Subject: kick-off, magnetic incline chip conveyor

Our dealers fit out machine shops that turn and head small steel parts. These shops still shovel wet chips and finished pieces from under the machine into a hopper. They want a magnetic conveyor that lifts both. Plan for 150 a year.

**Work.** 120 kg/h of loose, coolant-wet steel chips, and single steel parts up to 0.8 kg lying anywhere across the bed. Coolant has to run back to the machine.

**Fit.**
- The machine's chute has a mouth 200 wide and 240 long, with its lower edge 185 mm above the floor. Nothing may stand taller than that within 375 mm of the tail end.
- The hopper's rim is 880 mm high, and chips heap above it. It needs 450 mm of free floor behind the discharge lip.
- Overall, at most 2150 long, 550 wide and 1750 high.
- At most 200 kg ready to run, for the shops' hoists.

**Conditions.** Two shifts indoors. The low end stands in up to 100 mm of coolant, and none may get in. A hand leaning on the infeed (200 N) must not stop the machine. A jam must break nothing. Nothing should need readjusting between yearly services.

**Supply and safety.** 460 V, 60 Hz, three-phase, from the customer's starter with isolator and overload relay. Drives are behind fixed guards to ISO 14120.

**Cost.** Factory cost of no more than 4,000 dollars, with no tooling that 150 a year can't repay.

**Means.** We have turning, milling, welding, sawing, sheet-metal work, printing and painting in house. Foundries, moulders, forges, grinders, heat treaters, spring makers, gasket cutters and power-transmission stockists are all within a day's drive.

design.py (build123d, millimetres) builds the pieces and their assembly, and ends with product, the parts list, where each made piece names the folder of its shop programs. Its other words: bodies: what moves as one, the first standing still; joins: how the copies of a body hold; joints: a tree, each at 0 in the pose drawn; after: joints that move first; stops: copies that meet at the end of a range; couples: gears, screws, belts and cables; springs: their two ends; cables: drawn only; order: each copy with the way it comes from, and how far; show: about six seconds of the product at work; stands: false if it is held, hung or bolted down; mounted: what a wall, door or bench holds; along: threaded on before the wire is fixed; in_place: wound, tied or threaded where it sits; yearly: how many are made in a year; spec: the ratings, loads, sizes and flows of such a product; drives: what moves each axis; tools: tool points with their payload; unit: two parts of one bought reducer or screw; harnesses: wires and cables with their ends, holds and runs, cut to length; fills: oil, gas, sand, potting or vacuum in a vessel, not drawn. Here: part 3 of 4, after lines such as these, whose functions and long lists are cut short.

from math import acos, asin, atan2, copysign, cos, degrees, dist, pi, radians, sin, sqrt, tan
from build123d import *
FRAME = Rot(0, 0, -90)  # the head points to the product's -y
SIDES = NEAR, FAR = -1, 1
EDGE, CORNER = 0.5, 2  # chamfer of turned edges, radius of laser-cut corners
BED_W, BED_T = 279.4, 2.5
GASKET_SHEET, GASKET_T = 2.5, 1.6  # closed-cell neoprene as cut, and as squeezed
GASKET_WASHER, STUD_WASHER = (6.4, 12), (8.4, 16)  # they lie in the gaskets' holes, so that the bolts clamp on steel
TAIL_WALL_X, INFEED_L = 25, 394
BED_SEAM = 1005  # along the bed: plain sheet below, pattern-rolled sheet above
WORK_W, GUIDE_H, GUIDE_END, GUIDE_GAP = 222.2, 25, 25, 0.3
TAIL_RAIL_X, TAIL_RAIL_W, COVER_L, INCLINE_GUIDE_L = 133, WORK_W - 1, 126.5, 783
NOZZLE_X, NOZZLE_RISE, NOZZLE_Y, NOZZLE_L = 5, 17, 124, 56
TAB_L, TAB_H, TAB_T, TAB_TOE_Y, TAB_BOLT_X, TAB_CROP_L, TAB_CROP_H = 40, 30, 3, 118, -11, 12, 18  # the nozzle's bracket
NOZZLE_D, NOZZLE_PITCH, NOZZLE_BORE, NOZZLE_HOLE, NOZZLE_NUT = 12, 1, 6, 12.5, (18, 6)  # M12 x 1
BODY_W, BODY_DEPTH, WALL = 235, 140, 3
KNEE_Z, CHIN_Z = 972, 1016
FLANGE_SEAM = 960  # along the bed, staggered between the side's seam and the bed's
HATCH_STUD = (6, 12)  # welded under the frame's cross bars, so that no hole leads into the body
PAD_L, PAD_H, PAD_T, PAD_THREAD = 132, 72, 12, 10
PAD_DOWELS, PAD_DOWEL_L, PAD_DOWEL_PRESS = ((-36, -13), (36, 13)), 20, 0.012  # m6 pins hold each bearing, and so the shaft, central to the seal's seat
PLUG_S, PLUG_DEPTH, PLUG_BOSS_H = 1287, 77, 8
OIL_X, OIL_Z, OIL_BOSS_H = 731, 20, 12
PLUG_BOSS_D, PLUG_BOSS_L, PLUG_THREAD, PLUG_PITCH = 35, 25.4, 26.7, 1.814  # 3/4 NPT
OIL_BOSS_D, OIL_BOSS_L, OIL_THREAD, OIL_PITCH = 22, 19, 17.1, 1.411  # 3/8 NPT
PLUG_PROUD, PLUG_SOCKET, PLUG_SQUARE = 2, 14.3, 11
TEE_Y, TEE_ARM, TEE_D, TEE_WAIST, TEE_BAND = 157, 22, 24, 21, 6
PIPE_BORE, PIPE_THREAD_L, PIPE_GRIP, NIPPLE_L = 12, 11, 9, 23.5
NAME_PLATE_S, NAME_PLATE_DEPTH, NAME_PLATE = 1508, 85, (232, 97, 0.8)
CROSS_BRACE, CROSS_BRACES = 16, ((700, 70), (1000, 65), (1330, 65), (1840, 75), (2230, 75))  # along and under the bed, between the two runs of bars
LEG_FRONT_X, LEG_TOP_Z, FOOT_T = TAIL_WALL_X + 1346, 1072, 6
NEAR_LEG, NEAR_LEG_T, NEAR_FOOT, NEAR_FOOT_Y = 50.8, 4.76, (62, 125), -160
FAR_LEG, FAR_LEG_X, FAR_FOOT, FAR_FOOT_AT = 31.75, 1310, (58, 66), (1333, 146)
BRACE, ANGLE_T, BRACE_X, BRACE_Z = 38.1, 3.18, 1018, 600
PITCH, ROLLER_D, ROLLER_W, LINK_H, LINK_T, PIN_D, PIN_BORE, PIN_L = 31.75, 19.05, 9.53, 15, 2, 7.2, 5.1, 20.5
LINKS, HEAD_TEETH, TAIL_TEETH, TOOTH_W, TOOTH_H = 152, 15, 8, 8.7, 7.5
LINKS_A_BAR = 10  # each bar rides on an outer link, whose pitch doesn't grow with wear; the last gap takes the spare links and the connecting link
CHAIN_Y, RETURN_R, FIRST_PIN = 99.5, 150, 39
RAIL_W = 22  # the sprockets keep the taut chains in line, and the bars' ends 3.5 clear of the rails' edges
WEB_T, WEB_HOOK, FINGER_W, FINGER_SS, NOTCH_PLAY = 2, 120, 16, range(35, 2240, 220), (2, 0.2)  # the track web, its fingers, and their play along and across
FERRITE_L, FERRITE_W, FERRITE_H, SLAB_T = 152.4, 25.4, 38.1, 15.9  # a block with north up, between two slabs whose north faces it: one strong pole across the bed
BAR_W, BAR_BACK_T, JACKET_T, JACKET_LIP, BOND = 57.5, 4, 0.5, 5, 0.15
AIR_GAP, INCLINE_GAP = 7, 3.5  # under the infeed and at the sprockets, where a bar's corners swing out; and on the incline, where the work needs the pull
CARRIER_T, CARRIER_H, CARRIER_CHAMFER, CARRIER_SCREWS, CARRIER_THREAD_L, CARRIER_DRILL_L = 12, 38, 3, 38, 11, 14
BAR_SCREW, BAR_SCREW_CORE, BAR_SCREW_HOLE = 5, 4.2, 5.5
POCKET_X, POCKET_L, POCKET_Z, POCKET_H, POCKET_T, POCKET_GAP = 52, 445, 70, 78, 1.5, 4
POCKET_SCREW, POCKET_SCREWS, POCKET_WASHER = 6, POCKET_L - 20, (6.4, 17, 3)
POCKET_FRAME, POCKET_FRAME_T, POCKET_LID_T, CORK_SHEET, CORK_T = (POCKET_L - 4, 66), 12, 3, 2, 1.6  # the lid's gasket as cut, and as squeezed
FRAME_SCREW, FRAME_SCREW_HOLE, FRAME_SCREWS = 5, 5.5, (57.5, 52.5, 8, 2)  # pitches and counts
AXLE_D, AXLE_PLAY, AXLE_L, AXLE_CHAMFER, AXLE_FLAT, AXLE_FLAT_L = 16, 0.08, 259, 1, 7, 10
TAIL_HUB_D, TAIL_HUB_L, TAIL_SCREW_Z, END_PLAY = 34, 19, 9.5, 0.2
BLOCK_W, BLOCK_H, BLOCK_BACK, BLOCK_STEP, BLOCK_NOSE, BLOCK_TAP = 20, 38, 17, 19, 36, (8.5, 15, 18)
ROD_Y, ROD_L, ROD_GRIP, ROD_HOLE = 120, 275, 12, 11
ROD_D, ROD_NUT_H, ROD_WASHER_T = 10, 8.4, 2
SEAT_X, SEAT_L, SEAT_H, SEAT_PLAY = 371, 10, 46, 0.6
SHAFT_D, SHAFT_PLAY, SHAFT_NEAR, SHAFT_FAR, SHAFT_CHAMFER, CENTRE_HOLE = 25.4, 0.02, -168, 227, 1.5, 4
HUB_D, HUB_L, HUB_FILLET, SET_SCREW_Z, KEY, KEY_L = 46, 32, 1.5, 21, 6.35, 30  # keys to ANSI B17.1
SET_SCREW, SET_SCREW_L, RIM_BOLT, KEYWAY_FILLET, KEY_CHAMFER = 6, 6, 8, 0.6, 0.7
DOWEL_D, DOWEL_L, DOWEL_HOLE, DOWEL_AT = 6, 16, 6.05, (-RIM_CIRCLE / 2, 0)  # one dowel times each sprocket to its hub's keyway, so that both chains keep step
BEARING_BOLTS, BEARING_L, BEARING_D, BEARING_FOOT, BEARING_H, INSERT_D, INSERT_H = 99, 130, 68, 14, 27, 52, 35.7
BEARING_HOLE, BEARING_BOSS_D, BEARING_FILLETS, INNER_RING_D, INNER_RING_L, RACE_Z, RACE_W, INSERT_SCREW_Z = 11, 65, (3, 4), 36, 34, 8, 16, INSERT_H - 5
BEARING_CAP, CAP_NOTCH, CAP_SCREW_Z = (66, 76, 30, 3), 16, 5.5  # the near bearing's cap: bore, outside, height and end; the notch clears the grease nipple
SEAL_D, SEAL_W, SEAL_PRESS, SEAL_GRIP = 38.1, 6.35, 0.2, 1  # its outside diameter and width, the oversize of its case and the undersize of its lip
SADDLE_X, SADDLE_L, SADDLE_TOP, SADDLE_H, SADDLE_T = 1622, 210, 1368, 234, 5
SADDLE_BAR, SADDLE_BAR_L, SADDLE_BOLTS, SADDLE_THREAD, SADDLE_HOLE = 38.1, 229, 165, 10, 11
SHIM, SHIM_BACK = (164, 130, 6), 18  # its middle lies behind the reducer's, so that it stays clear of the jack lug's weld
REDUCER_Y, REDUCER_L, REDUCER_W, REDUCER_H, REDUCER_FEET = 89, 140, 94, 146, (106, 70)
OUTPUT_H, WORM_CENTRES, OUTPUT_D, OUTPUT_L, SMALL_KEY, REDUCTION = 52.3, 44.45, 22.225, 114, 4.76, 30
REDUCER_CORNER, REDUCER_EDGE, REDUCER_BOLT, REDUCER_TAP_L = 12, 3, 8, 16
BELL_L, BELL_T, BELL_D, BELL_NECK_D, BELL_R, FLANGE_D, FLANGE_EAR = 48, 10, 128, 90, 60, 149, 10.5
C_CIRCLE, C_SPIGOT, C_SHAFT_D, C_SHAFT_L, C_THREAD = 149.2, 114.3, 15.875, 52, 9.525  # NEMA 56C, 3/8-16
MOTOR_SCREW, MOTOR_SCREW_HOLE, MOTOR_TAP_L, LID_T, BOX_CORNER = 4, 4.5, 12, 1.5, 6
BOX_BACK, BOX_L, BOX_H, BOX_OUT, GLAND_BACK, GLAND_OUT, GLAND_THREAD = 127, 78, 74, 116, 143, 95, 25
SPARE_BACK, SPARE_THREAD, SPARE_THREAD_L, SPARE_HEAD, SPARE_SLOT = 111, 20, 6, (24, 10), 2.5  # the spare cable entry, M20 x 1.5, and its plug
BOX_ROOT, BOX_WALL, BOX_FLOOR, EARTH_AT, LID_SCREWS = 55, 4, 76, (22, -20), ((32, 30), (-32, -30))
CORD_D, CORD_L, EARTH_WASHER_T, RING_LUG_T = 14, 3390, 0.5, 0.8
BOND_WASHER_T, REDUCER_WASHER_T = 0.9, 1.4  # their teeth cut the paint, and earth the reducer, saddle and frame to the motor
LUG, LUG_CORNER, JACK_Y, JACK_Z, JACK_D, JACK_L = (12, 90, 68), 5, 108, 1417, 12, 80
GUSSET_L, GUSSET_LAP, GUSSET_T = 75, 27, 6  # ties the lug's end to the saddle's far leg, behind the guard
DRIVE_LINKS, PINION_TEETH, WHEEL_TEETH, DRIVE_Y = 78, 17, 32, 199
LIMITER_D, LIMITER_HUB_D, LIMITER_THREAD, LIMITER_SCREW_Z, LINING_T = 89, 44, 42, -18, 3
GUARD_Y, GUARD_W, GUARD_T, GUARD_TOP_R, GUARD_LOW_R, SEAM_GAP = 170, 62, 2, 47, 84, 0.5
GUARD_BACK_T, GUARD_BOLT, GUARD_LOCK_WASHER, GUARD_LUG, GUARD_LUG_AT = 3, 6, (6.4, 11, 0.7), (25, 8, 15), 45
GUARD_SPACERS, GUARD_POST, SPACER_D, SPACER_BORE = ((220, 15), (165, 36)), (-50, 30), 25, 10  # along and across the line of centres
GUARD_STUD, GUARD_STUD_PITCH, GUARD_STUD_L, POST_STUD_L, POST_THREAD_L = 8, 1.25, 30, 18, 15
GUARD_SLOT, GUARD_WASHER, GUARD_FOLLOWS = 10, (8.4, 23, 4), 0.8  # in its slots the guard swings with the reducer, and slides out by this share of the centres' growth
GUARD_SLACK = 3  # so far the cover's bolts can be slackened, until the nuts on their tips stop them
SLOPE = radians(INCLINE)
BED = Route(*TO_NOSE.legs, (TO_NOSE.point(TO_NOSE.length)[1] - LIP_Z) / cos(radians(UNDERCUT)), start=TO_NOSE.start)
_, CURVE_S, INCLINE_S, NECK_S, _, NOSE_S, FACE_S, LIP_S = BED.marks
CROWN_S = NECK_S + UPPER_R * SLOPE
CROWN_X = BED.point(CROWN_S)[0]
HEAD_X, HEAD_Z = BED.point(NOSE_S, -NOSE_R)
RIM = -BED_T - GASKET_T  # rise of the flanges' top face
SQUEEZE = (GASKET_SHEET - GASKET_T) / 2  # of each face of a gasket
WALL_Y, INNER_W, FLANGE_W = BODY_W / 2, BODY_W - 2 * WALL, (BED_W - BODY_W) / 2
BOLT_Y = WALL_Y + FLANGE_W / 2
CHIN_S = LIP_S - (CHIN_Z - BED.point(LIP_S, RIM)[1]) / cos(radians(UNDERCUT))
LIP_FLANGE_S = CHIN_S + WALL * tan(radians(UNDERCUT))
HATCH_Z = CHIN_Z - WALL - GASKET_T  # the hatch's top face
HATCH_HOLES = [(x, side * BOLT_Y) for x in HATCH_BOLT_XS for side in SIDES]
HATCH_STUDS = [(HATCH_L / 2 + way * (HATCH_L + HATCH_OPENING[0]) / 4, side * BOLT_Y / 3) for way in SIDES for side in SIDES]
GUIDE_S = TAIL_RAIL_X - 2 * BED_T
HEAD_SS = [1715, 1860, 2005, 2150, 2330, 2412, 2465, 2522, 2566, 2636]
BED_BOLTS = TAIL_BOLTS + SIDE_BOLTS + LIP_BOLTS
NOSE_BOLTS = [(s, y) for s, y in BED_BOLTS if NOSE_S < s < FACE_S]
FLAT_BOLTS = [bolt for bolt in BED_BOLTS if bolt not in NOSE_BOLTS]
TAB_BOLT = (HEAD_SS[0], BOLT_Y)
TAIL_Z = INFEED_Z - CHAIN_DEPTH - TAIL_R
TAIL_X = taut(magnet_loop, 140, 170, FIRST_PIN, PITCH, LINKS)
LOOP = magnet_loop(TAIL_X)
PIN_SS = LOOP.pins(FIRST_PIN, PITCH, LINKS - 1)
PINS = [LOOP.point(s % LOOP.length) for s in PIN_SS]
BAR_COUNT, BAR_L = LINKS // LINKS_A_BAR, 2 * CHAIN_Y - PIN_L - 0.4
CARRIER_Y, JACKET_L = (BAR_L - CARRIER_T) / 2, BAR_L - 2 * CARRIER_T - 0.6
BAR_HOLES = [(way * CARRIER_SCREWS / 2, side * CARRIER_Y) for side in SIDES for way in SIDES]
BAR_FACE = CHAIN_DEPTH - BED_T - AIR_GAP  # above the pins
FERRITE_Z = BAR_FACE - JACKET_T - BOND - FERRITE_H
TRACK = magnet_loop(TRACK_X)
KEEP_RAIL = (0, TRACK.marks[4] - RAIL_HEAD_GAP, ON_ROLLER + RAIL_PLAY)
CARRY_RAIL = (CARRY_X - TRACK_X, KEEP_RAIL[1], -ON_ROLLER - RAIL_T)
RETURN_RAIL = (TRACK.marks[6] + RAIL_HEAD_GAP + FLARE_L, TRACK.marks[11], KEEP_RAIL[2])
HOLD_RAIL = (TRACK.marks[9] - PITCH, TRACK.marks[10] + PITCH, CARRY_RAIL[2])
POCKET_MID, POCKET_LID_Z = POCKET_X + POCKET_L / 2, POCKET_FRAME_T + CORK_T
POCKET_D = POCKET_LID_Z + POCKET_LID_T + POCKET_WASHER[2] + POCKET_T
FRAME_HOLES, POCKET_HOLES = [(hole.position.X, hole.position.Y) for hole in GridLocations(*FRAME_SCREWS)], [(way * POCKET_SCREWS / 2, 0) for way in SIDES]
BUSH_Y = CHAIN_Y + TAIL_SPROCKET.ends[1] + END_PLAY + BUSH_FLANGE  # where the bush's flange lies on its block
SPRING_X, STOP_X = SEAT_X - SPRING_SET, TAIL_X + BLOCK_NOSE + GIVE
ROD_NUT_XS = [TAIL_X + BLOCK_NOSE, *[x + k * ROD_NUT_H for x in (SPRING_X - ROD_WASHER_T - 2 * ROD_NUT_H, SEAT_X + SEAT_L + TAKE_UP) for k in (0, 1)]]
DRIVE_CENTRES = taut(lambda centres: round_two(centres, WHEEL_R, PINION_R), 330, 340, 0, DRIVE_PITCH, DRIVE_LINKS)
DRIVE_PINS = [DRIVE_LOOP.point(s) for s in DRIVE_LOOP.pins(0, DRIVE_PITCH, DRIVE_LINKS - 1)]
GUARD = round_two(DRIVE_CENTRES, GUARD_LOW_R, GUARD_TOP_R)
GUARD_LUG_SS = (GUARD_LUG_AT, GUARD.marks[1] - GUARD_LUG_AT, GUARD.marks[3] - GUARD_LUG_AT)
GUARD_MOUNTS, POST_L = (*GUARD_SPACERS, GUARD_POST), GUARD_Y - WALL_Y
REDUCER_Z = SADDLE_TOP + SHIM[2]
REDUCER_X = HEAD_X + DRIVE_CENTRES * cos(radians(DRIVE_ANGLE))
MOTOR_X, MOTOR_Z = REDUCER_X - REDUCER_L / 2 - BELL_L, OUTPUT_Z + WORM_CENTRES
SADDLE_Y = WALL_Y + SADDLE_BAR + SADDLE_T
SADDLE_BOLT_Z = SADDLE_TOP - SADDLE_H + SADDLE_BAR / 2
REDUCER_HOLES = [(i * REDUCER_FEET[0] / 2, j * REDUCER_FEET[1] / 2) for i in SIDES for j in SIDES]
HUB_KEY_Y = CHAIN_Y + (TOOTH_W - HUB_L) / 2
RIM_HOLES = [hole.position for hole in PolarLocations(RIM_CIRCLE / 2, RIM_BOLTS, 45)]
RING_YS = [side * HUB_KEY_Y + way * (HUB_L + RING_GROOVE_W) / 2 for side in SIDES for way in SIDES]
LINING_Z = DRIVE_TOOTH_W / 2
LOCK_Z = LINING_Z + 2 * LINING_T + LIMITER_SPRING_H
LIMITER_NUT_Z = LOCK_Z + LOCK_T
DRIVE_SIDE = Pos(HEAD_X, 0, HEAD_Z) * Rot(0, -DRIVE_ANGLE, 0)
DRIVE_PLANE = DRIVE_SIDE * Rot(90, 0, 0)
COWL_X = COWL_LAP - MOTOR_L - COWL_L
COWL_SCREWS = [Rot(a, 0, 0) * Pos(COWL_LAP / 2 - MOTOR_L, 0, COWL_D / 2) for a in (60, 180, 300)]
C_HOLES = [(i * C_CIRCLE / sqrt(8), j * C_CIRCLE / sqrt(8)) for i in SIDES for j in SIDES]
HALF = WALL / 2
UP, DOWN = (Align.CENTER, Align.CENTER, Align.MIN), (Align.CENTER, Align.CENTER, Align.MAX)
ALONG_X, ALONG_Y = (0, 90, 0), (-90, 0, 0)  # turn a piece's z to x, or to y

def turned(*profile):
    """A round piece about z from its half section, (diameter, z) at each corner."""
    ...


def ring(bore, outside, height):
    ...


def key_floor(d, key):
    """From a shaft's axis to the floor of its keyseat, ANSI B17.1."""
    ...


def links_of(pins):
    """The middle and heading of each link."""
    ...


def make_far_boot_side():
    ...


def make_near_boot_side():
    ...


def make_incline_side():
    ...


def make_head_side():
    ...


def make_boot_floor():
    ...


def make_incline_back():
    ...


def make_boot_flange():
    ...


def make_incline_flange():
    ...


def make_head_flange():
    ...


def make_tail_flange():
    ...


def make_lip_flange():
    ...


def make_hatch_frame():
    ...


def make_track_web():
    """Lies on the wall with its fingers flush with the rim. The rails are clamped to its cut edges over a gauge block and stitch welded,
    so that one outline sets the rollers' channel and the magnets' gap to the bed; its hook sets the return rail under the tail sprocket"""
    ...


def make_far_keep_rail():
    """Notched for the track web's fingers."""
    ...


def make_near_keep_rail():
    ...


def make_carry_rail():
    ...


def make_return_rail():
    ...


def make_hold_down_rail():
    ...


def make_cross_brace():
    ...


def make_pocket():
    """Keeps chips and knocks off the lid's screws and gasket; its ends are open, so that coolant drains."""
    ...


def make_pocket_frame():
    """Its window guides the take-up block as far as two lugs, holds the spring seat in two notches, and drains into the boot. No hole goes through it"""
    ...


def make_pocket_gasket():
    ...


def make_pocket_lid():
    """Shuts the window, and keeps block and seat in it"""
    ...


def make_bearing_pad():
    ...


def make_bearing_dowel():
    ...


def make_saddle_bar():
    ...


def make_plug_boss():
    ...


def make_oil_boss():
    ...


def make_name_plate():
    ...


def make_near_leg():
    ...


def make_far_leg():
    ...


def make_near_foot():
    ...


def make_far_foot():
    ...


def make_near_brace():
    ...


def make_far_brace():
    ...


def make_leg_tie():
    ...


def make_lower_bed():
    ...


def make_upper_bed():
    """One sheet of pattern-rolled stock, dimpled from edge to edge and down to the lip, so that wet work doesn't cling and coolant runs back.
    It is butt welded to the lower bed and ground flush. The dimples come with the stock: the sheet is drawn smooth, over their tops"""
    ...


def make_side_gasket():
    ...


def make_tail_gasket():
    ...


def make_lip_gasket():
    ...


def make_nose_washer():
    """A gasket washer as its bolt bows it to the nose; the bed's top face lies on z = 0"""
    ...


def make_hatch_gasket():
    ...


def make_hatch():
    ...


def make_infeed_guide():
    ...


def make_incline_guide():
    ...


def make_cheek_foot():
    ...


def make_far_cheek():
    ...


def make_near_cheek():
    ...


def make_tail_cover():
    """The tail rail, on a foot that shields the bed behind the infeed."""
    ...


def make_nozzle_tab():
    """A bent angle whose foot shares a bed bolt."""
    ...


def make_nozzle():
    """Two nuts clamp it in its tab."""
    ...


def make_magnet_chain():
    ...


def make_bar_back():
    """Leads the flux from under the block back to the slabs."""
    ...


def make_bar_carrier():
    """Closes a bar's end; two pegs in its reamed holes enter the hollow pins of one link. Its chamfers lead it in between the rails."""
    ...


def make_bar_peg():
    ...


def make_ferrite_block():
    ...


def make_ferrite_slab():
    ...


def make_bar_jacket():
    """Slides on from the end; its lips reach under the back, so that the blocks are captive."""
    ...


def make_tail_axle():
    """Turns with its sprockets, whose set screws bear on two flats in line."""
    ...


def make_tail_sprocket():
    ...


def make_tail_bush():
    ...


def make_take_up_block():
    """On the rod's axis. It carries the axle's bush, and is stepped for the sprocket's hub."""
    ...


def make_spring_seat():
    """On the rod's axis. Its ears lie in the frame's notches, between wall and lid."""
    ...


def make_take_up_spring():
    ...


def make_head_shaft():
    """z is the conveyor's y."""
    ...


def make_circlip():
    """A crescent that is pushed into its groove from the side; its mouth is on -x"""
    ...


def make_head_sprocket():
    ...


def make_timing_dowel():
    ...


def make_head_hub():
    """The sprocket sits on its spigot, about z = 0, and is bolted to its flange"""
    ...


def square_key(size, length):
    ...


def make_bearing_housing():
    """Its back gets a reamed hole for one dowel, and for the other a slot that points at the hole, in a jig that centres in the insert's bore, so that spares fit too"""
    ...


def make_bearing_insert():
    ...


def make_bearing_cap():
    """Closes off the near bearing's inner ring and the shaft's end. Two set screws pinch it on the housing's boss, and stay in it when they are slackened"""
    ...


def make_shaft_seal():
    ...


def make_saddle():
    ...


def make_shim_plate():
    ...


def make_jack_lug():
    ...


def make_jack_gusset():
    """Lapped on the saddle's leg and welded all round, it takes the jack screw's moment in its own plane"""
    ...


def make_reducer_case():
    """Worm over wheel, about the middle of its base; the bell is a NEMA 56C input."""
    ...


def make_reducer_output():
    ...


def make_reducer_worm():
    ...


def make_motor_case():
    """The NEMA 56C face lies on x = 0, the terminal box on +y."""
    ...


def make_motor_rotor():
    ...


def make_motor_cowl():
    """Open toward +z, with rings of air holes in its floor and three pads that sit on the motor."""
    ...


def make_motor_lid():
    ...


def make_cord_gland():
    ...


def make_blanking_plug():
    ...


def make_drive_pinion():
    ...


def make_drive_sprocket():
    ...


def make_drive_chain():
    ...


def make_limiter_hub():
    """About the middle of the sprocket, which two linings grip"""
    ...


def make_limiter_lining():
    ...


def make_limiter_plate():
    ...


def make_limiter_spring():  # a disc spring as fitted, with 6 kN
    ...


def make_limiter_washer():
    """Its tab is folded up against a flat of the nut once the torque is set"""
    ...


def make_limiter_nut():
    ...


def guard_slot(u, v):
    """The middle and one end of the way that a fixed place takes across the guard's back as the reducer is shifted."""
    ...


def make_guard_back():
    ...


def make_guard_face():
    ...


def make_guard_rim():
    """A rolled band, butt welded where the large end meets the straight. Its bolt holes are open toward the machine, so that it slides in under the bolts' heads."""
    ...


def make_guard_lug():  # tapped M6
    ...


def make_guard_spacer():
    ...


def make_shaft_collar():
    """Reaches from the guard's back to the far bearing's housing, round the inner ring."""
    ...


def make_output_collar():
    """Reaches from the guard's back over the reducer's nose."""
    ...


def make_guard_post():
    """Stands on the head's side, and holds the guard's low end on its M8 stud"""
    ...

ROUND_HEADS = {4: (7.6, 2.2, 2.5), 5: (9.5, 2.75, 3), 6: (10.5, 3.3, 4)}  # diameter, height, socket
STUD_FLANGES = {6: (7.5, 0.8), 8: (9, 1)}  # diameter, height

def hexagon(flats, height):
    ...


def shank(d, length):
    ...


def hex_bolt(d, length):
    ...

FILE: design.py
def button_screw(d, length):
    head, height, socket = ROUND_HEADS[d]
    with BuildPart() as screw:
        with BuildSketch(Plane.XZ):
            with BuildLine():
                Polyline((0.6 * socket, height), (0, height), (0, 0), (head / 2, 0), (head / 2, 0.5))
                RadiusArc((0.6 * socket, height), (head / 2, 0.5), 0.55 * head)
            make_face()
        revolve(axis=Axis.Z)
        add(shank(d, length))
        with Locations((0, 0, height / 3)):
            add(hexagon(socket, height), mode=Mode.SUBTRACT)
    return screw.part


def set_screw(length):
    """M6."""
    with BuildPart() as screw:
        add(shank(SET_SCREW, length))
        with Locations((0, 0, -3)):
            add(hexagon(3, 3), mode=Mode.SUBTRACT)
    return screw.part


def nut(d, flats, height):
    with BuildPart() as hex_nut:
        add(hexagon(flats, height))
        Hole(d / 2)
    return hex_nut.part


def make_guard_nut():
    """M8, with a nylon ring."""
    with BuildPart() as lock_nut:
        add(nut(GUARD_STUD, 13, 6.8))
        add(turned((GUARD_STUD, 6.8), (12.2, 6.8), (12.2, 8.3), (10.4, 9.2), (GUARD_STUD, 9.2)))
    return lock_nut.part


def weld_stud(d, length):
    """Its flange stands on z = 0."""
    across, high = STUD_FLANGES[d]
    return turned((0, 0), (across, 0), (across, high), (d, high), (d, length - EDGE), (d - 2 * EDGE, length), (0, length))


def make_side_plug():
    with BuildPart() as plug:
        with Locations((0, 0, PLUG_PROUD)):
            add(shank(PLUG_THREAD, PIPE_GRIP + PLUG_PROUD))
        with Locations((0, 0, WALL - PIPE_GRIP)):
            add(hexagon(PLUG_SOCKET, 2 * PIPE_GRIP), mode=Mode.SUBTRACT)
    return plug.part


def make_oil_plug():
    with BuildPart() as plug:
        with Locations((0, 0, PLUG_PROUD)):
            add(shank(OIL_THREAD, PIPE_GRIP + PLUG_PROUD))
            Box(PLUG_SQUARE, PLUG_SQUARE, 0.6 * PLUG_SQUARE, align=UP)
    return plug.part


def make_oil_nipple():
    return ring(PIPE_BORE, OIL_THREAD, NIPPLE_L)


def make_oil_tee():
    """The run lies along z, the branch along x."""
    with BuildPart() as tee:
        with Locations(Rot(0, 0, 0), Rot(180, 0, 0), Rot(*ALONG_X)) as arms:
            add(turned((0, 0), (TEE_WAIST, 0), (TEE_WAIST, TEE_ARM - TEE_BAND - 1), (TEE_D, TEE_ARM - TEE_BAND), (TEE_D, TEE_ARM), (0, TEE_ARM)))
        with arms:
            with Locations((0, 0, TEE_ARM)):
                CounterBoreHole(PIPE_BORE / 2, OIL_THREAD / 2, PIPE_THREAD_L, TEE_ARM)
    return tee.part


def make_workpiece():
    """A steel eye bolt with its nut, lying across the bed."""
    with BuildPart() as work:
        with Locations((0, -22, 5)):
            Torus(9, 2.5)
        with Locations(Pos(0, -13, 5) * Rot(*ALONG_Y)):
            Cylinder(2.4, 47, align=UP)
            with Locations((0, 0, 29)):
                add(hexagon(10, 4))
    return work.part


# ---------------------------------------------------------------- places

def at(x=0, y=0, z=0):
    return FRAME * Pos(x, y, z)


def spot(x, y, z):
    """A point or direction of the conveyor in the product's frame."""
    return [round(v, 6) for v in at(x, y, z).position]


def outward(side, y=0):
    """So far to that side, with z pointing out."""
    return Pos(0, side * y, 0) * Rot(-90 * side, 0, 0)


def inward(side, y):
    return Pos(0, side * y, 0) * Rot(90 * side, 0, 0)


def on_bed(s, y=0, rise=0):
    return FRAME * BED.seat(s, y, rise)


def upright(y):
    """For a plate that is drawn in the side view."""
    return at(y=y) * Rot(90, 0, 0)


def on_rail(rail, side):
    return FRAME * TRACK.seat(rail[0], side * (INNER_W - RAIL_W) / 2)


def facing(side):
    """Turns a piece of the far side end for end for the near side."""
    return Rot(0, 0, 0 if side == FAR else 180)


def on_rod(side, x):
    return at(x, side * ROD_Y, TAIL_Z) * Rot(0 if side == FAR else 180, 0, 0)


def meshed(pins, x, z):
    """On a sprocket's axis, with x toward a pin that lies in it."""
    px, pz = min(pins, key=lambda pin: dist(pin, (x, z)))
    return Pos(x, 0, z) * Rot(0, -degrees(atan2(pz - z, px - x)), 0)


def radial(r, z):
    """For a set screw whose tip bears at r on +x."""
    return Pos(r + SET_SCREW_L, 0, z) * Rot(*ALONG_X)


FLIP = Rot(180, 0, 0)
HEAD = FRAME * meshed(PINS, HEAD_X, HEAD_Z)
TAIL = FRAME * meshed(PINS, TAIL_X, TAIL_Z) * Rot(0, 180, 0)  # the set screws face the open side
WHEEL = FRAME * DRIVE_SIDE * meshed(DRIVE_PINS, 0, 0)
OUTPUT = FRAME * DRIVE_SIDE * meshed(DRIVE_PINS, DRIVE_CENTRES, 0)
LIMITER = HEAD * outward(FAR, DRIVE_Y)
MOTOR = at(MOTOR_X, REDUCER_Y, MOTOR_Z)
MOTOR_BOX = MOTOR * Pos(-BOX_BACK, 0, 0) * Rot(*ALONG_Y)
TEE = at(OIL_X, 0, OIL_Z) * outward(NEAR, TEE_Y) * Rot(0, 0, 90)
TAB = on_bed(TAB_BOLT[0]) * Pos(-TAB_BOLT_X, 0, 0)
NOZZLE = TAB * Pos(NOZZLE_X, 0, NOZZLE_RISE)
BARS = [at(x, 0, z) * Rot(0, -heading, 0) for x, z, heading in links_of(PINS)[::LINKS_A_BAR][:BAR_COUNT]]
POCKETS = [at(POCKET_MID, 0, TAIL_Z) * outward(side, WALL_Y) for side in SIDES]
POCKET_LIDS = [place * Pos(0, 0, POCKET_LID_Z) for place in POCKETS]
BEARINGS = [at(HEAD_X, 0, HEAD_Z) * outward(side, WALL_Y + PAD_T) for side in SIDES]
BEARING_SEATS = [bearing * Pos(way * BEARING_BOLTS / 2, 0, BEARING_FOOT) for bearing in BEARINGS for way in SIDES]
GUARD_LUGS = [FRAME * DRIVE_SIDE * GUARD.seat(s, GUARD_Y + GUARD_BACK_T + GUARD_LUG[2] / 2) for s in GUARD_LUG_SS]
GUARD_SEATS = [at(y=GUARD_Y + GUARD_BACK_T) * DRIVE_PLANE * Pos(u, v) * FLIP for u, v in GUARD_MOUNTS]
LUG_X, LUG_Z = SADDLE_X + SADDLE_L / 2, SADDLE_TOP - SADDLE_T
ROD_END_X = TAIL_X + BLOCK_NOSE - ROD_GRIP + ROD_L
SADDLE_SEATS = [at(SADDLE_X + way * SADDLE_BOLTS / 2, 0, SADDLE_BOLT_Z) * outward(side, SADDLE_Y) for side in SIDES for way in SIDES]
BELL_SEATS = [MOTOR * Rot(*ALONG_X) * Pos(u, v, BELL_T) for u, v in C_HOLES]
# The cord: down from the gland, twice round the neck, and to its loose end
CORD_WAY = [(1372, 160, 1365), (1358, 90, 1322), (1352, 0, 1288), (1345, -90, 1242), (1338, -152, 1195), (1355, -178, 1120), (1405, -176, 1045),
            (1445, -148, 965), (1447, -80, 912), (1428, 10, 900), (1425, 100, 932), (1402, 158, 1020), (1340, 174, 1102), (1265, 150, 1138),
            (1228, 90, 1118), (1218, 0, 1096), (1200, -90, 1088), (1205, -155, 1060), (1265, -190, 985), (1345, -192, 922), (1405, -160, 876),
            (1419, -85, 850), (1412, 15, 856), (1422, 115, 905), (1415, 176, 1005), (1368, 192, 1098), (1290, 160, 1168), (1252, 90, 1160),
            (1245, 0, 1152), (1250, -95, 1152), (1275, -165, 1132), (1350, -200, 1080), (1430, -200, 1030), (1475, -170, 975), (1468, -120, 905),
            (1425, -35, 784), (1395, 45, 668)]
CORD_END, CORD_END_WAY, CORE_TAIL = Vector(1398, 100, 586), Vector(0.6, 0.64, -0.48), 36  # the cores stand out of the jacket
BAR_SS = [s + PITCH / 2 for s in PIN_SS[::LINKS_A_BAR][:BAR_COUNT]]
LOADED_BARS, COOLANT_FILM = (4, 5), 0.05  # each draws a piece of work up the incline

if __name__ == "__main__":
    incline_side, head_side = make_incline_side(), make_head_side()
    boot_flange, incline_flange, head_flange = make_boot_flange(), make_incline_flange(), make_head_flange()
    track_web, carry_rail, return_rail, hold_down_rail = make_track_web(), make_carry_rail(), make_return_rail(), make_hold_down_rail()
    cross_brace, pocket, pocket_frame, pocket_lid = make_cross_brace(), make_pocket(), make_pocket_frame(), make_pocket_lid()
    bearing_pad, bearing_dowel, saddle_bar, plug_boss = make_bearing_pad(), make_bearing_dowel(), make_saddle_bar(), make_plug_boss()
    side_gasket, infeed_guide, incline_guide, cheek_foot = make_side_gasket(), make_infeed_guide(), make_incline_guide(), make_cheek_foot()
    magnet_chain, bar_back, bar_carrier, ferrite_block, bar_jacket = make_magnet_chain(), make_bar_back(), make_bar_carrier(), make_ferrite_block(), make_bar_jacket()
    ferrite_slab, bar_peg, circlip, tail_sprocket, tail_bush = make_ferrite_slab(), make_bar_peg(), make_circlip(), make_tail_sprocket(), make_tail_bush()
    pocket_gasket, pocket_washer, frame_screw = make_pocket_gasket(), ring(*POCKET_WASHER), button_screw(FRAME_SCREW, 10)
    take_up_block, spring_seat, take_up_spring = make_take_up_block(), make_spring_seat(), make_take_up_spring()
    head_sprocket, head_hub, timing_dowel, rim_bolt = make_head_sprocket(), make_head_hub(), make_timing_dowel(), hex_bolt(RIM_BOLT, 20)
    bearing_housing, bearing_insert, shaft_seal = make_bearing_housing(), make_bearing_insert(), make_shaft_seal()
    limiter_lining, guard_lug, guard_spacer, workpiece = make_limiter_lining(), make_guard_lug(), make_guard_spacer(), make_workpiece()
    shaft_key, small_key, take_up_rod = square_key(KEY, KEY_L), square_key(SMALL_KEY, KEY_L), shank(ROD_D, ROD_L)
    bed_screw, bar_screw, motor_screw = button_screw(6, 16), hex_bolt(BAR_SCREW, 12), button_screw(MOTOR_SCREW, 10)
    hatch_bolt, guard_bolt, reducer_bolt = hex_bolt(6, 20), hex_bolt(GUARD_BOLT, 20), hex_bolt(REDUCER_BOLT, 25)
    hatch_stud, guard_stud, guard_nut = weld_stud(*HATCH_STUD), weld_stud(GUARD_STUD, GUARD_STUD_L), make_guard_nut()
    gasket_washer, stud_washer, nose_washer = ring(*GASKET_WASHER, GASKET_T), ring(*STUD_WASHER, GASKET_T), make_nose_washer()
    guard_washer, guard_lock_washer = ring(*GUARD_WASHER), ring(*GUARD_LOCK_WASHER)
    bearing_bolt, saddle_bolt, motor_bolt = hex_bolt(PAD_THREAD, 25), hex_bolt(SADDLE_THREAD, 25), hex_bolt(C_THREAD, 22.2)
    m6_nut, m10_nut, m12_nut, nozzle_nut = nut(6, 10, 5.2), nut(ROD_D, 16, ROD_NUT_H), nut(JACK_D, 18, 10.8), nut(NOZZLE_D, *NOZZLE_NUT)
    m8_washer, m10_washer, bond_washer = ring(8.2, 18, REDUCER_WASHER_T), ring(10.5, 20, ROD_WASHER_T), ring(10.5, 18, BOND_WASHER_T)
    m6_set_screw, side_plug, oil_plug = set_screw(SET_SCREW_L), make_side_plug(), make_oil_plug()

    assembly = Compound(children=[
        upright(NEAR * (WALL_Y - HALF)) * make_near_boot_side(),  # Near boot side-1
        upright(FAR * (WALL_Y - HALF)) * make_far_boot_side(),  # Far boot side-1
        *[upright(side * (WALL_Y - HALF)) * incline_side for side in SIDES],  # Incline side
        *[upright(side * (WALL_Y - HALF)) * head_side for side in SIDES],  # Head side
        at() * make_boot_floor(),  # Boot floor-1
        at() * make_incline_back(),  # Incline back-1
        *[on_bed(TAIL_WALL_X, side * BOLT_Y) * boot_flange for side in SIDES],  # Boot flange
        *[on_bed(FLANGE_SEAM, side * BOLT_Y) * incline_flange for side in SIDES],  # Incline flange
        *[on_bed(CROWN_S, side * BOLT_Y) * head_flange for side in SIDES],  # Head flange

        on_bed(0) * make_tail_flange(),  # Tail flange-1
        on_bed(LIP_FLANGE_S) * make_lip_flange(),  # Lip flange-1
        at(CROWN_X, 0, CHIN_Z - WALL) * make_hatch_frame(),  # Hatch frame-1
        *[upright(side * (INNER_W - WEB_T) / 2) * track_web for side in SIDES],  # Track web
        on_rail(KEEP_RAIL, NEAR) * make_near_keep_rail(),  # Near keep rail-1
        on_rail(KEEP_RAIL, FAR) * make_far_keep_rail(),  # Far keep rail-1
        *[on_rail(CARRY_RAIL, side) * carry_rail for side in SIDES],  # Carry rail
        *[on_rail(RETURN_RAIL, side) * return_rail for side in SIDES],  # Return rail
        *[on_rail(HOLD_RAIL, side) * hold_down_rail for side in SIDES],  # Hold down rail
        *[on_bed(s, -INNER_W / 2, CROSS_BRACE / 2 - depth) * Rot(*ALONG_Y) * cross_brace for s, depth in CROSS_BRACES],  # Cross brace
        *[place * pocket_frame for place in POCKETS],  # Pocket frame
        *[lid * Pos(0, 0, -(CORK_SHEET + CORK_T) / 2) * pocket_gasket for lid in POCKET_LIDS],  # Pocket gasket
        *[lid * pocket_lid for lid in POCKET_LIDS],  # Pocket lid
        *[lid * Pos(x, y, POCKET_LID_T) * frame_screw for lid in POCKET_LIDS for x, y in FRAME_HOLES],  # Frame screw
        *[lid * Pos(x, y, POCKET_LID_T) * pocket_washer for lid in POCKET_LIDS for x, y in POCKET_HOLES],  # Pocket washer
        *[at(POCKET_MID, side * WALL_Y, POCKET_Z) * facing(side) * pocket for side in SIDES],  # Pocket
        *[place * Pos(x, y, POCKET_D) * bed_screw for place in POCKETS for x, y in POCKET_HOLES],  # Pocket screw
        *[bearing * Pos(0, 0, -PAD_T) * bearing_pad for bearing in BEARINGS],  # Bearing pad
        *[bearing * Pos(x, y, -PAD_T) * bearing_dowel for bearing in BEARINGS for x, y in PAD_DOWELS],  # Bearing dowel
        *[at(SADDLE_X, 0, SADDLE_BOLT_Z) * outward(side, WALL_Y) * saddle_bar for side in SIDES],  # Saddle bar
        *[on_bed(PLUG_S, 0, -PLUG_DEPTH) * outward(side, WALL_Y) * plug_boss for side in SIDES],  # Plug boss
        *[on_bed(PLUG_S, 0, -PLUG_DEPTH) * outward(side, WALL_Y + PLUG_BOSS_H) * side_plug for side in SIDES],  # Side plug
        at(OIL_X, 0, OIL_Z) * outward(NEAR, WALL_Y) * make_oil_boss(),  # Oil boss-1
        at(OIL_X, 0, OIL_Z) * outward(NEAR, WALL_Y + OIL_BOSS_H - PIPE_GRIP) * make_oil_nipple(),  # Oil nipple-1
        TEE * make_oil_tee(),  # Oil tee-1
        *[TEE * Rot(0, turn, 0) * Pos(0, 0, TEE_ARM) * oil_plug for turn in (0, 90)],  # Oil plug
        on_bed(NAME_PLATE_S, 0, -NAME_PLATE_DEPTH) * outward(FAR, WALL_Y) * make_name_plate(),  # Name plate-1

        at(LEG_FRONT_X - NEAR_LEG, -WALL_Y, FOOT_T) * Rot(0, 0, -90) * make_near_leg(),  # Near leg-1
        at(FAR_LEG_X, WALL_Y + FAR_LEG, FOOT_T) * Rot(0, 0, -90) * make_far_leg(),  # Far leg-1
        at(LEG_FRONT_X - NEAR_LEG / 2, NEAR_FOOT_Y) * make_near_foot(),  # Near foot-1
        at(*FAR_FOOT_AT) * make_far_foot(),  # Far foot-1
        at(BRACE_X, -WALL_Y, BRACE_Z) * Rot(*ALONG_X) * Rot(0, 0, -90) * make_near_brace(),  # Near brace-1
        at(BRACE_X, WALL_Y, BRACE_Z) * Rot(*ALONG_X) * make_far_brace(),  # Far brace-1
        at(LEG_FRONT_X - NEAR_LEG, -WALL_Y, BRACE_Z) * Rot(*ALONG_Y) * make_leg_tie(),  # Leg tie-1

        on_bed(0) * make_lower_bed(),  # Lower bed-1
        on_bed(BED_SEAM) * make_upper_bed(),  # Upper bed-1
        TAB * make_nozzle_tab(),  # Nozzle tab-1
        NOZZLE * outward(FAR, NOZZLE_Y) * make_nozzle(),  # Nozzle-1
        *[NOZZLE * face * nozzle_nut for face in (inward(FAR, BED_W / 2), outward(FAR, BED_W / 2 + TAB_T))],  # Nozzle nut
        *[on_bed(TAIL_WALL_X, side * BOLT_Y) * side_gasket for side in SIDES],  # Side gasket
        on_bed(0) * make_tail_gasket(),  # Tail gasket-1
        on_bed(CHIN_S) * make_lip_gasket(),  # Lip gasket-1
        *[on_bed(s, y, RIM) * gasket_washer for s, y in FLAT_BOLTS],  # Gasket washer
        *[on_bed(s, y) * nose_washer for s, y in NOSE_BOLTS],  # Nose washer
        on_bed(0) * make_tail_cover(),  # Tail cover-1
        *[on_bed((GUIDE_S + CURVE_S) / 2, side * WORK_W / 2) * facing(side) * infeed_guide for side in SIDES],  # Infeed guide
        *[on_bed(INCLINE_S + INCLINE_GUIDE_L / 2, side * WORK_W / 2) * facing(side) * incline_guide for side in SIDES],  # Incline guide
        *[on_bed(s, side * (BED_W + WORK_W + 2 * BED_T) / 4) * facing(side) * cheek_foot for s, side in zip((INCLINE_S, CURVE_S), SIDES)],  # Cheek foot
        upright(NEAR * (WORK_W + BED_T) / 2) * make_near_cheek(),  # Near cheek-1
        upright(FAR * (WORK_W + BED_T) / 2) * make_far_cheek(),  # Far cheek-1
        *[on_bed(s, y, TAB_T if (s, y) == TAB_BOLT else BED_T * (s < HEAD_SS[0])) * bed_screw for s, y in BED_BOLTS],  # Bed screw
        *[on_bed(s, y, RIM - WALL - 0.17 * ((s, y) in NOSE_BOLTS)) * FLIP * m6_nut for s, y in BED_BOLTS],  # Bed nut
        at(CROWN_X, 0, HATCH_Z - SQUEEZE) * make_hatch_gasket(),  # Hatch gasket-1
        *[at(CROWN_X + x, y, CHIN_Z - WALL) * FLIP * hatch_stud for x, y in HATCH_STUDS],  # Hatch stud
        *[at(CROWN_X + x, y, HATCH_Z) * stud_washer for x, y in HATCH_STUDS],  # Stud washer
        *[at(CROWN_X + x, y, HATCH_Z) * gasket_washer for x, y in HATCH_HOLES],  # Hatch washer
        at(CROWN_X, 0, HATCH_Z - BED_T) * make_hatch(),  # Hatch-1
        *[at(CROWN_X + x, y, CHIN_Z) * hatch_bolt for x, y in HATCH_HOLES],  # Hatch bolt
        *[at(CROWN_X + x, y, HATCH_Z - BED_T) * FLIP * m6_nut for x, y in HATCH_HOLES + HATCH_STUDS],  # Hatch nut

        *[upright(side * CHAIN_Y) * magnet_chain for side in SIDES],  # Magnet chain
        *[bar * Pos(0, 0, FERRITE_Z - BAR_BACK_T) * bar_back for bar in BARS],  # Bar back
        *[bar * Pos(0, side * CARRIER_Y, FERRITE_Z) * facing(side) * bar_carrier for bar in BARS for side in SIDES],  # Bar carrier
        *[bar * Pos(way * PITCH / 2, 0) * outward(side, CARRIER_Y - CARRIER_T / 2) * bar_peg for bar in BARS for side in SIDES for way in SIDES],  # Bar peg
        *[bar * Pos(0, 0, FERRITE_Z) * ferrite_block for bar in BARS],  # Ferrite block
        *[bar * Pos(way * ((FERRITE_W + SLAB_T) / 2 + BOND), 0, FERRITE_Z) * ferrite_slab for bar in BARS for way in SIDES],  # Ferrite slab
        *[bar * bar_jacket for bar in BARS],  # Bar jacket
        *[bar * Pos(x, y, FERRITE_Z - BAR_BACK_T) * FLIP * bar_screw for bar in BARS for x, y in BAR_HOLES],  # Bar screw

        TAIL * outward(FAR) * make_tail_axle(),  # Tail axle-1
        *[TAIL * outward(side, CHAIN_Y) * tail_sprocket for side in SIDES],  # Tail sprocket
        *[TAIL * outward(side, CHAIN_Y) * radial(AXLE_FLAT, TAIL_SCREW_Z) * m6_set_screw for side in SIDES],  # Axle screw
        *[TAIL * outward(side, BUSH_Y) * tail_bush for side in SIDES],  # Tail bush
        *[on_rod(side, TAIL_X) * take_up_block for side in SIDES],  # Take up block
        *[on_rod(side, ROD_END_X) * Rot(*ALONG_X) * take_up_rod for side in SIDES],  # Take up rod
        *[on_rod(side, x) * Rot(*ALONG_X) * m10_nut for side in SIDES for x in ROD_NUT_XS],  # Rod nut
        *[on_rod(side, SPRING_X - ROD_WASHER_T) * Rot(*ALONG_X) * m10_washer for side in SIDES],  # Rod washer
        *[on_rod(side, SPRING_X) * Rot(*ALONG_X) * take_up_spring for side in SIDES],  # Take up spring
        *[on_rod(side, SEAT_X) * spring_seat for side in SIDES],  # Spring seat

        HEAD * outward(FAR) * make_head_shaft(),  # Head shaft-1
        *[HEAD * inward(side, CHAIN_Y) * head_sprocket for side in SIDES],  # Head sprocket
        *[HEAD * inward(side, CHAIN_Y) * head_hub for side in SIDES],  # Head hub
        *[HEAD * inward(side, CHAIN_Y) * Pos(*DOWEL_AT, (TOOTH_W + DOWEL_L) / 2 + EDGE) * FLIP * timing_dowel for side in SIDES],  # Timing dowel
        *[HEAD * inward(side, CHAIN_Y + TOOTH_W / 2) * Pos(hole) * FLIP * rim_bolt for side in SIDES for hole in RIM_HOLES],  # Rim bolt
        *[HEAD * outward(FAR, y) * Pos(key_floor(SHAFT_D, KEY), 0) * shaft_key for y in (-HUB_KEY_Y, HUB_KEY_Y, DRIVE_Y)],  # Shaft key
        *[HEAD * outward(FAR, y) * circlip for y in RING_YS],  # Circlip
        *[HEAD * inward(side, CHAIN_Y) * radial(key_floor(SHAFT_D, KEY) + KEY, SET_SCREW_Z) * m6_set_screw for side in SIDES],  # Hub screw
        *[bearing * Pos(0, 0, -SEAL_W) * shaft_seal for bearing in BEARINGS],  # Shaft seal
        *[bearing * bearing_housing for bearing in BEARINGS],  # Bearing housing
        *[HEAD * outward(side, WALL_Y + PAD_T) * bearing_insert for side in SIDES],  # Bearing insert
        *[HEAD * outward(side, WALL_Y + PAD_T) * radial(SHAFT_D / 2, INSERT_SCREW_Z) * m6_set_screw for side in SIDES],  # Insert screw
        *[seat * bond_washer for seat in BEARING_SEATS],  # Bearing washer
        *[seat * Pos(0, 0, BOND_WASHER_T) * bearing_bolt for seat in BEARING_SEATS],  # Bearing bolt
        BEARINGS[0] * Pos(0, 0, BEARING_FOOT) * make_bearing_cap(),  # Bearing cap-1
        *[BEARINGS[0] * Pos(0, 0, BEARING_FOOT) * Rot(0, 0, 90 * way) * radial(BEARING_BOSS_D / 2, CAP_SCREW_Z) * m6_set_screw for way in SIDES],  # Bearing cap screw

        at(SADDLE_X, 0, SADDLE_TOP) * make_saddle(),  # Saddle-1
        *[seat * bond_washer for seat in SADDLE_SEATS + BELL_SEATS],  # Bonding washer
        *[seat * Pos(0, 0, BOND_WASHER_T) * saddle_bolt for seat in SADDLE_SEATS],  # Saddle bolt
        at(LUG_X, SADDLE_Y, LUG_Z) * make_jack_lug(),  # Jack lug-1
        upright(SADDLE_Y + GUSSET_T) * Pos(LUG_X, LUG_Z) * make_jack_gusset(),  # Jack gusset-1
        at(REDUCER_X + REDUCER_L / 2 + JACK_L, JACK_Y, JACK_Z) * Rot(*ALONG_X) * hex_bolt(JACK_D, JACK_L),  # Jack screw-1
        at(LUG_X + LUG[0], JACK_Y, JACK_Z) * Rot(*ALONG_X) * m12_nut,  # M12 nut-1
        at(REDUCER_X - SHIM_BACK, REDUCER_Y, SADDLE_TOP) * make_shim_plate(),  # Shim plate-1
        at(REDUCER_X, REDUCER_Y, REDUCER_Z) * make_reducer_case(),  # Reducer case-1
        MOTOR * Rot(*ALONG_X) * make_reducer_worm(),  # Reducer worm-1
        OUTPUT * outward(FAR, REDUCER_Y) * make_reducer_output(),  # Reducer output-1
        *[at(REDUCER_X + x, REDUCER_Y + y, SADDLE_TOP - SADDLE_T) * FLIP * m8_washer for x, y in REDUCER_HOLES],  # Reducer washer
        *[at(REDUCER_X + x, REDUCER_Y + y, SADDLE_TOP - SADDLE_T - REDUCER_WASHER_T) * FLIP * reducer_bolt for x, y in REDUCER_HOLES],  # Reducer bolt
        MOTOR * make_motor_case(),  # Motor case-1
        MOTOR * Rot(*ALONG_X) * make_motor_rotor(),  # Motor rotor-1
        MOTOR * Rot(*ALONG_X) * Pos(key_floor(C_SHAFT_D, SMALL_KEY), 0, C_SHAFT_L - KEY_L / 2) * small_key,  # Small key-1
        MOTOR * Pos(COWL_X, 0, 0) * Rot(*ALONG_X) * make_motor_cowl(),  # Motor cowl-1
        *[MOTOR * place * motor_screw for place in COWL_SCREWS],  # Cowl screw
        MOTOR_BOX * Pos(0, 0, BOX_OUT) * make_motor_lid(),  # Motor lid-1
        *[MOTOR_BOX * Pos(u, v, BOX_OUT + LID_T) * motor_screw for u, v in LID_SCREWS],  # Lid screw
        MOTOR_BOX * Pos(*EARTH_AT, BOX_FLOOR) * ring(4.3, 8, EARTH_WASHER_T),  # Earth lock washer-1
        MOTOR_BOX * Pos(*EARTH_AT, BOX_FLOOR + EARTH_WASHER_T + RING_LUG_T) * motor_screw,  # Earth screw-1
        MOTOR * Pos(-GLAND_BACK, GLAND_OUT, -BOX_H / 2) * FLIP * make_cord_gland(),  # Cord gland-1
        MOTOR * Pos(-SPARE_BACK, GLAND_OUT, -BOX_H / 2) * FLIP * make_blanking_plug(),  # Blanking plug-1
        *[seat * Pos(0, 0, BOND_WASHER_T) * motor_bolt for seat in BELL_SEATS],  # Motor bolt

        OUTPUT * inward(FAR, DRIVE_Y) * make_drive_pinion(),  # Drive pinion-1
        OUTPUT * outward(FAR, REDUCER_Y + OUTPUT_L - HUB_L + KEY_L / 2) * Pos(key_floor(OUTPUT_D, SMALL_KEY), 0) * small_key,  # Small key-2
        OUTPUT * inward(FAR, DRIVE_Y) * radial(key_floor(OUTPUT_D, SMALL_KEY) + SMALL_KEY, SET_SCREW_Z) * m6_set_screw,  # Hub screw-3
        at(y=DRIVE_Y) * DRIVE_PLANE * make_drive_chain(),  # Drive chain-1
        WHEEL * outward(FAR, DRIVE_Y) * make_drive_sprocket(),  # Drive sprocket-1
        LIMITER * make_limiter_hub(),  # Limiter hub-1
        LIMITER * Rot(0, 0, 180) * radial(SHAFT_D / 2, LIMITER_SCREW_Z) * m6_set_screw,  # Hub screw-4
        *[LIMITER * Pos(0, 0, z) * limiter_lining for z in (-LINING_Z - LINING_T, LINING_Z)],  # Limiter lining
        LIMITER * Pos(0, 0, LINING_Z + LINING_T) * make_limiter_plate(),  # Limiter plate-1
        LIMITER * Pos(0, 0, LINING_Z + 2 * LINING_T) * make_limiter_spring(),  # Limiter spring-1
        LIMITER * Pos(0, 0, LOCK_Z) * make_limiter_washer(),  # Limiter washer-1
        LIMITER * Pos(0, 0, LIMITER_NUT_Z) * make_limiter_nut(),  # Limiter nut-1

        at(y=GUARD_Y) * DRIVE_PLANE * make_guard_back(),  # Guard back-1
        at(y=GUARD_Y) * DRIVE_PLANE * Pos(guard_slot(0, 0)[0]) * make_shaft_collar(),  # Shaft collar-1
        at(y=GUARD_Y) * DRIVE_PLANE * Pos(DRIVE_CENTRES, 0) * make_output_collar(),  # Output collar-1
        *[at(y=GUARD_Y) * DRIVE_PLANE * Pos(u, v) * guard_spacer for u, v in GUARD_SPACERS],  # Guard spacer
        *[at(y=SADDLE_Y) * DRIVE_PLANE * Pos(u, v) * FLIP * guard_stud for u, v in GUARD_SPACERS],  # Guard stud
        at(y=WALL_Y) * DRIVE_PLANE * Pos(GUARD_POST) * FLIP * make_guard_post(),  # Guard post-1
        *[seat * guard_washer for seat in GUARD_SEATS],  # Guard washer
        *[seat * Pos(0, 0, GUARD_WASHER[2]) * guard_nut for seat in GUARD_SEATS],  # Guard nut
        *[lug * Pos(0, 0, -GUARD_T - GUARD_LUG[1]) * guard_lug for lug in GUARD_LUGS],  # Guard lug
        *[lug * guard_lock_washer for lug in GUARD_LUGS],  # Guard lock washer
        *[lug * Pos(0, 0, GUARD_LOCK_WASHER[2]) * guard_bolt for lug in GUARD_LUGS],  # Guard bolt
        *[lug * Pos(0, 0, -GUARD_T - GUARD_LUG[1] - GUARD_SLACK) * FLIP * m6_nut for lug in GUARD_LUGS],  # Guard stop nut
        FRAME * DRIVE_SIDE * GUARD.seat(0, GUARD_Y + (GUARD_W - GUARD_T) / 2) * make_guard_rim(),  # Guard rim-1
        at(y=GUARD_Y + GUARD_W) * DRIVE_PLANE * make_guard_face(),  # Guard face-1

        *[FRAME * LOOP.seat(BAR_SS[n - 1], 0, BAR_FACE + INCLINE_GAP + BED_T + COOLANT_FILM) * workpiece for n in LOADED_BARS],  # Workpiece
    ])


# ---------------------------------------------------------------- product

GREEN, GREY, YELLOW = "#5b8f6c paint", "#7d7d7b paint", "#ddd04e paint"
STEEL, STAINLESS, C45, S355 = "mild steel S235", "stainless steel 304", "steel C45", "structural steel S355"
AHEAD, BACK, ABOVE, BELOW = spot(1, 0, 0), spot(-1, 0, 0), spot(0, 0, 1), spot(0, 0, -1)
TO_FAR, TO_NEAR = spot(0, 1, 0), spot(0, -1, 0)
UPHILL = spot(cos(SLOPE), 0, sin(SLOPE))
HANDS = [(1, "Near", TO_NEAR, TO_FAR), (2, "Far", TO_FAR, TO_NEAR)]  # copy number, name, the way out, the way in
MOTOR_NAME = "three-phase motor 373 W 230/460 V 1725 rpm, NEMA 56C, fan cooled"
REDUCER_NAME = "worm reducer 30:1, 1.75 in centres, NEMA 56C quill input"
BEARING_NAME = "two-bolt flange ball bearing 205, 25.4 bore, inch-series housing with 7/16 in holes"
MOTOR_RPM, RATED_TORQUE, SLIP_TORQUE = 1725, 81, 130
LIMITER_NAME = f"friction torque limiter 89, 25.4 bore, set to {SLIP_TORQUE} N m"
HEAD_RPM = MOTOR_RPM / REDUCTION * PINION_TEETH / WHEEL_TEETH
CORES = (("U", "black"), ("V", "white"), ("W", "red"), ("PE", "green-yellow"))
BAR_NUMBERS = range(1, BAR_COUNT + 1)
CARRYING_BARS = [n for n in BAR_NUMBERS if BAR_SS[n - 1] < LOOP.marks[6]]
HEAD_BAR = CARRYING_BARS[-1]
# The chains tie all bars together. These bars' travel is reckoned from a bar that runs or turns the same way, that of the others from the head sprockets
BAR_LEADS = {8: 7, 6: 7, 5: 6, 4: 6, 3: 4, 2: 3, 1: 2, 10: 9, 14: 7, 15: 14}
BARS_IN_TOW = [*[n for n in BAR_NUMBERS if n not in BAR_LEADS], *BAR_LEADS]
SHOW_LINKS, SLIGHT_TURN = 4, 10


def made(names, material, finish, **more):
    return {name: {"folder": name.lower().replace(" ", "_"), "material": material, "finish": finish, **more} for name in names.split(", ")}


def bought(name, material, finish, **more):
    return {"bought": name, "material": material, "finish": finish, **more}


def thread(d, pitch, start, end, male=False):
    return {"male": male, "d": d, "pitch": pitch, "from": list(start), "to": list(end)}


def copies(piece, count, lot=1):
    """The names in the lot-th run of count copies."""
    return [f"{piece}-{k + 1}" for k in range(count * (lot - 1), count * lot)]


def put(names, way=None, travel=60):
    names = [names] if isinstance(names, str) else names
    return {"put": names, "from": way, "travel": travel} if way else {"put": names}


def z_of(place, way=1):
    return list(place.z_axis.direction * way)


def group(name, *steps):
    return {"group": name, "steps": list(steps)}


def magnets(n):
    return [f"Ferrite block-{n}", *copies("Ferrite slab", 2, n)]


def side_pegs(n, k):
    """Bar n's two pegs in chain k, the hinder one first."""
    return copies("Bar peg", 2, 2 * n - 2 + k)


def bar_copies(n):
    return [f"Bar back-{n}", f"Bar jacket-{n}", *copies("Bar carrier", 2, n), *copies("Bar peg", 4, n), *magnets(n), *copies("Bar screw", 4, n),
            *[f"Workpiece-{k + 1}" for k, bar in enumerate(LOADED_BARS) if bar == n]]


def bar_shift(n, links):
    """Where bar n stands, where it stands so many links on, and the degrees that it has turned to the left by then."""
    start, end = (links_of(PINS)[((n - 1) * LINKS_A_BAR + k) % LINKS] for k in (0, links))
    return start, end, (end[2] - start[2] + 180) % 360 - 180
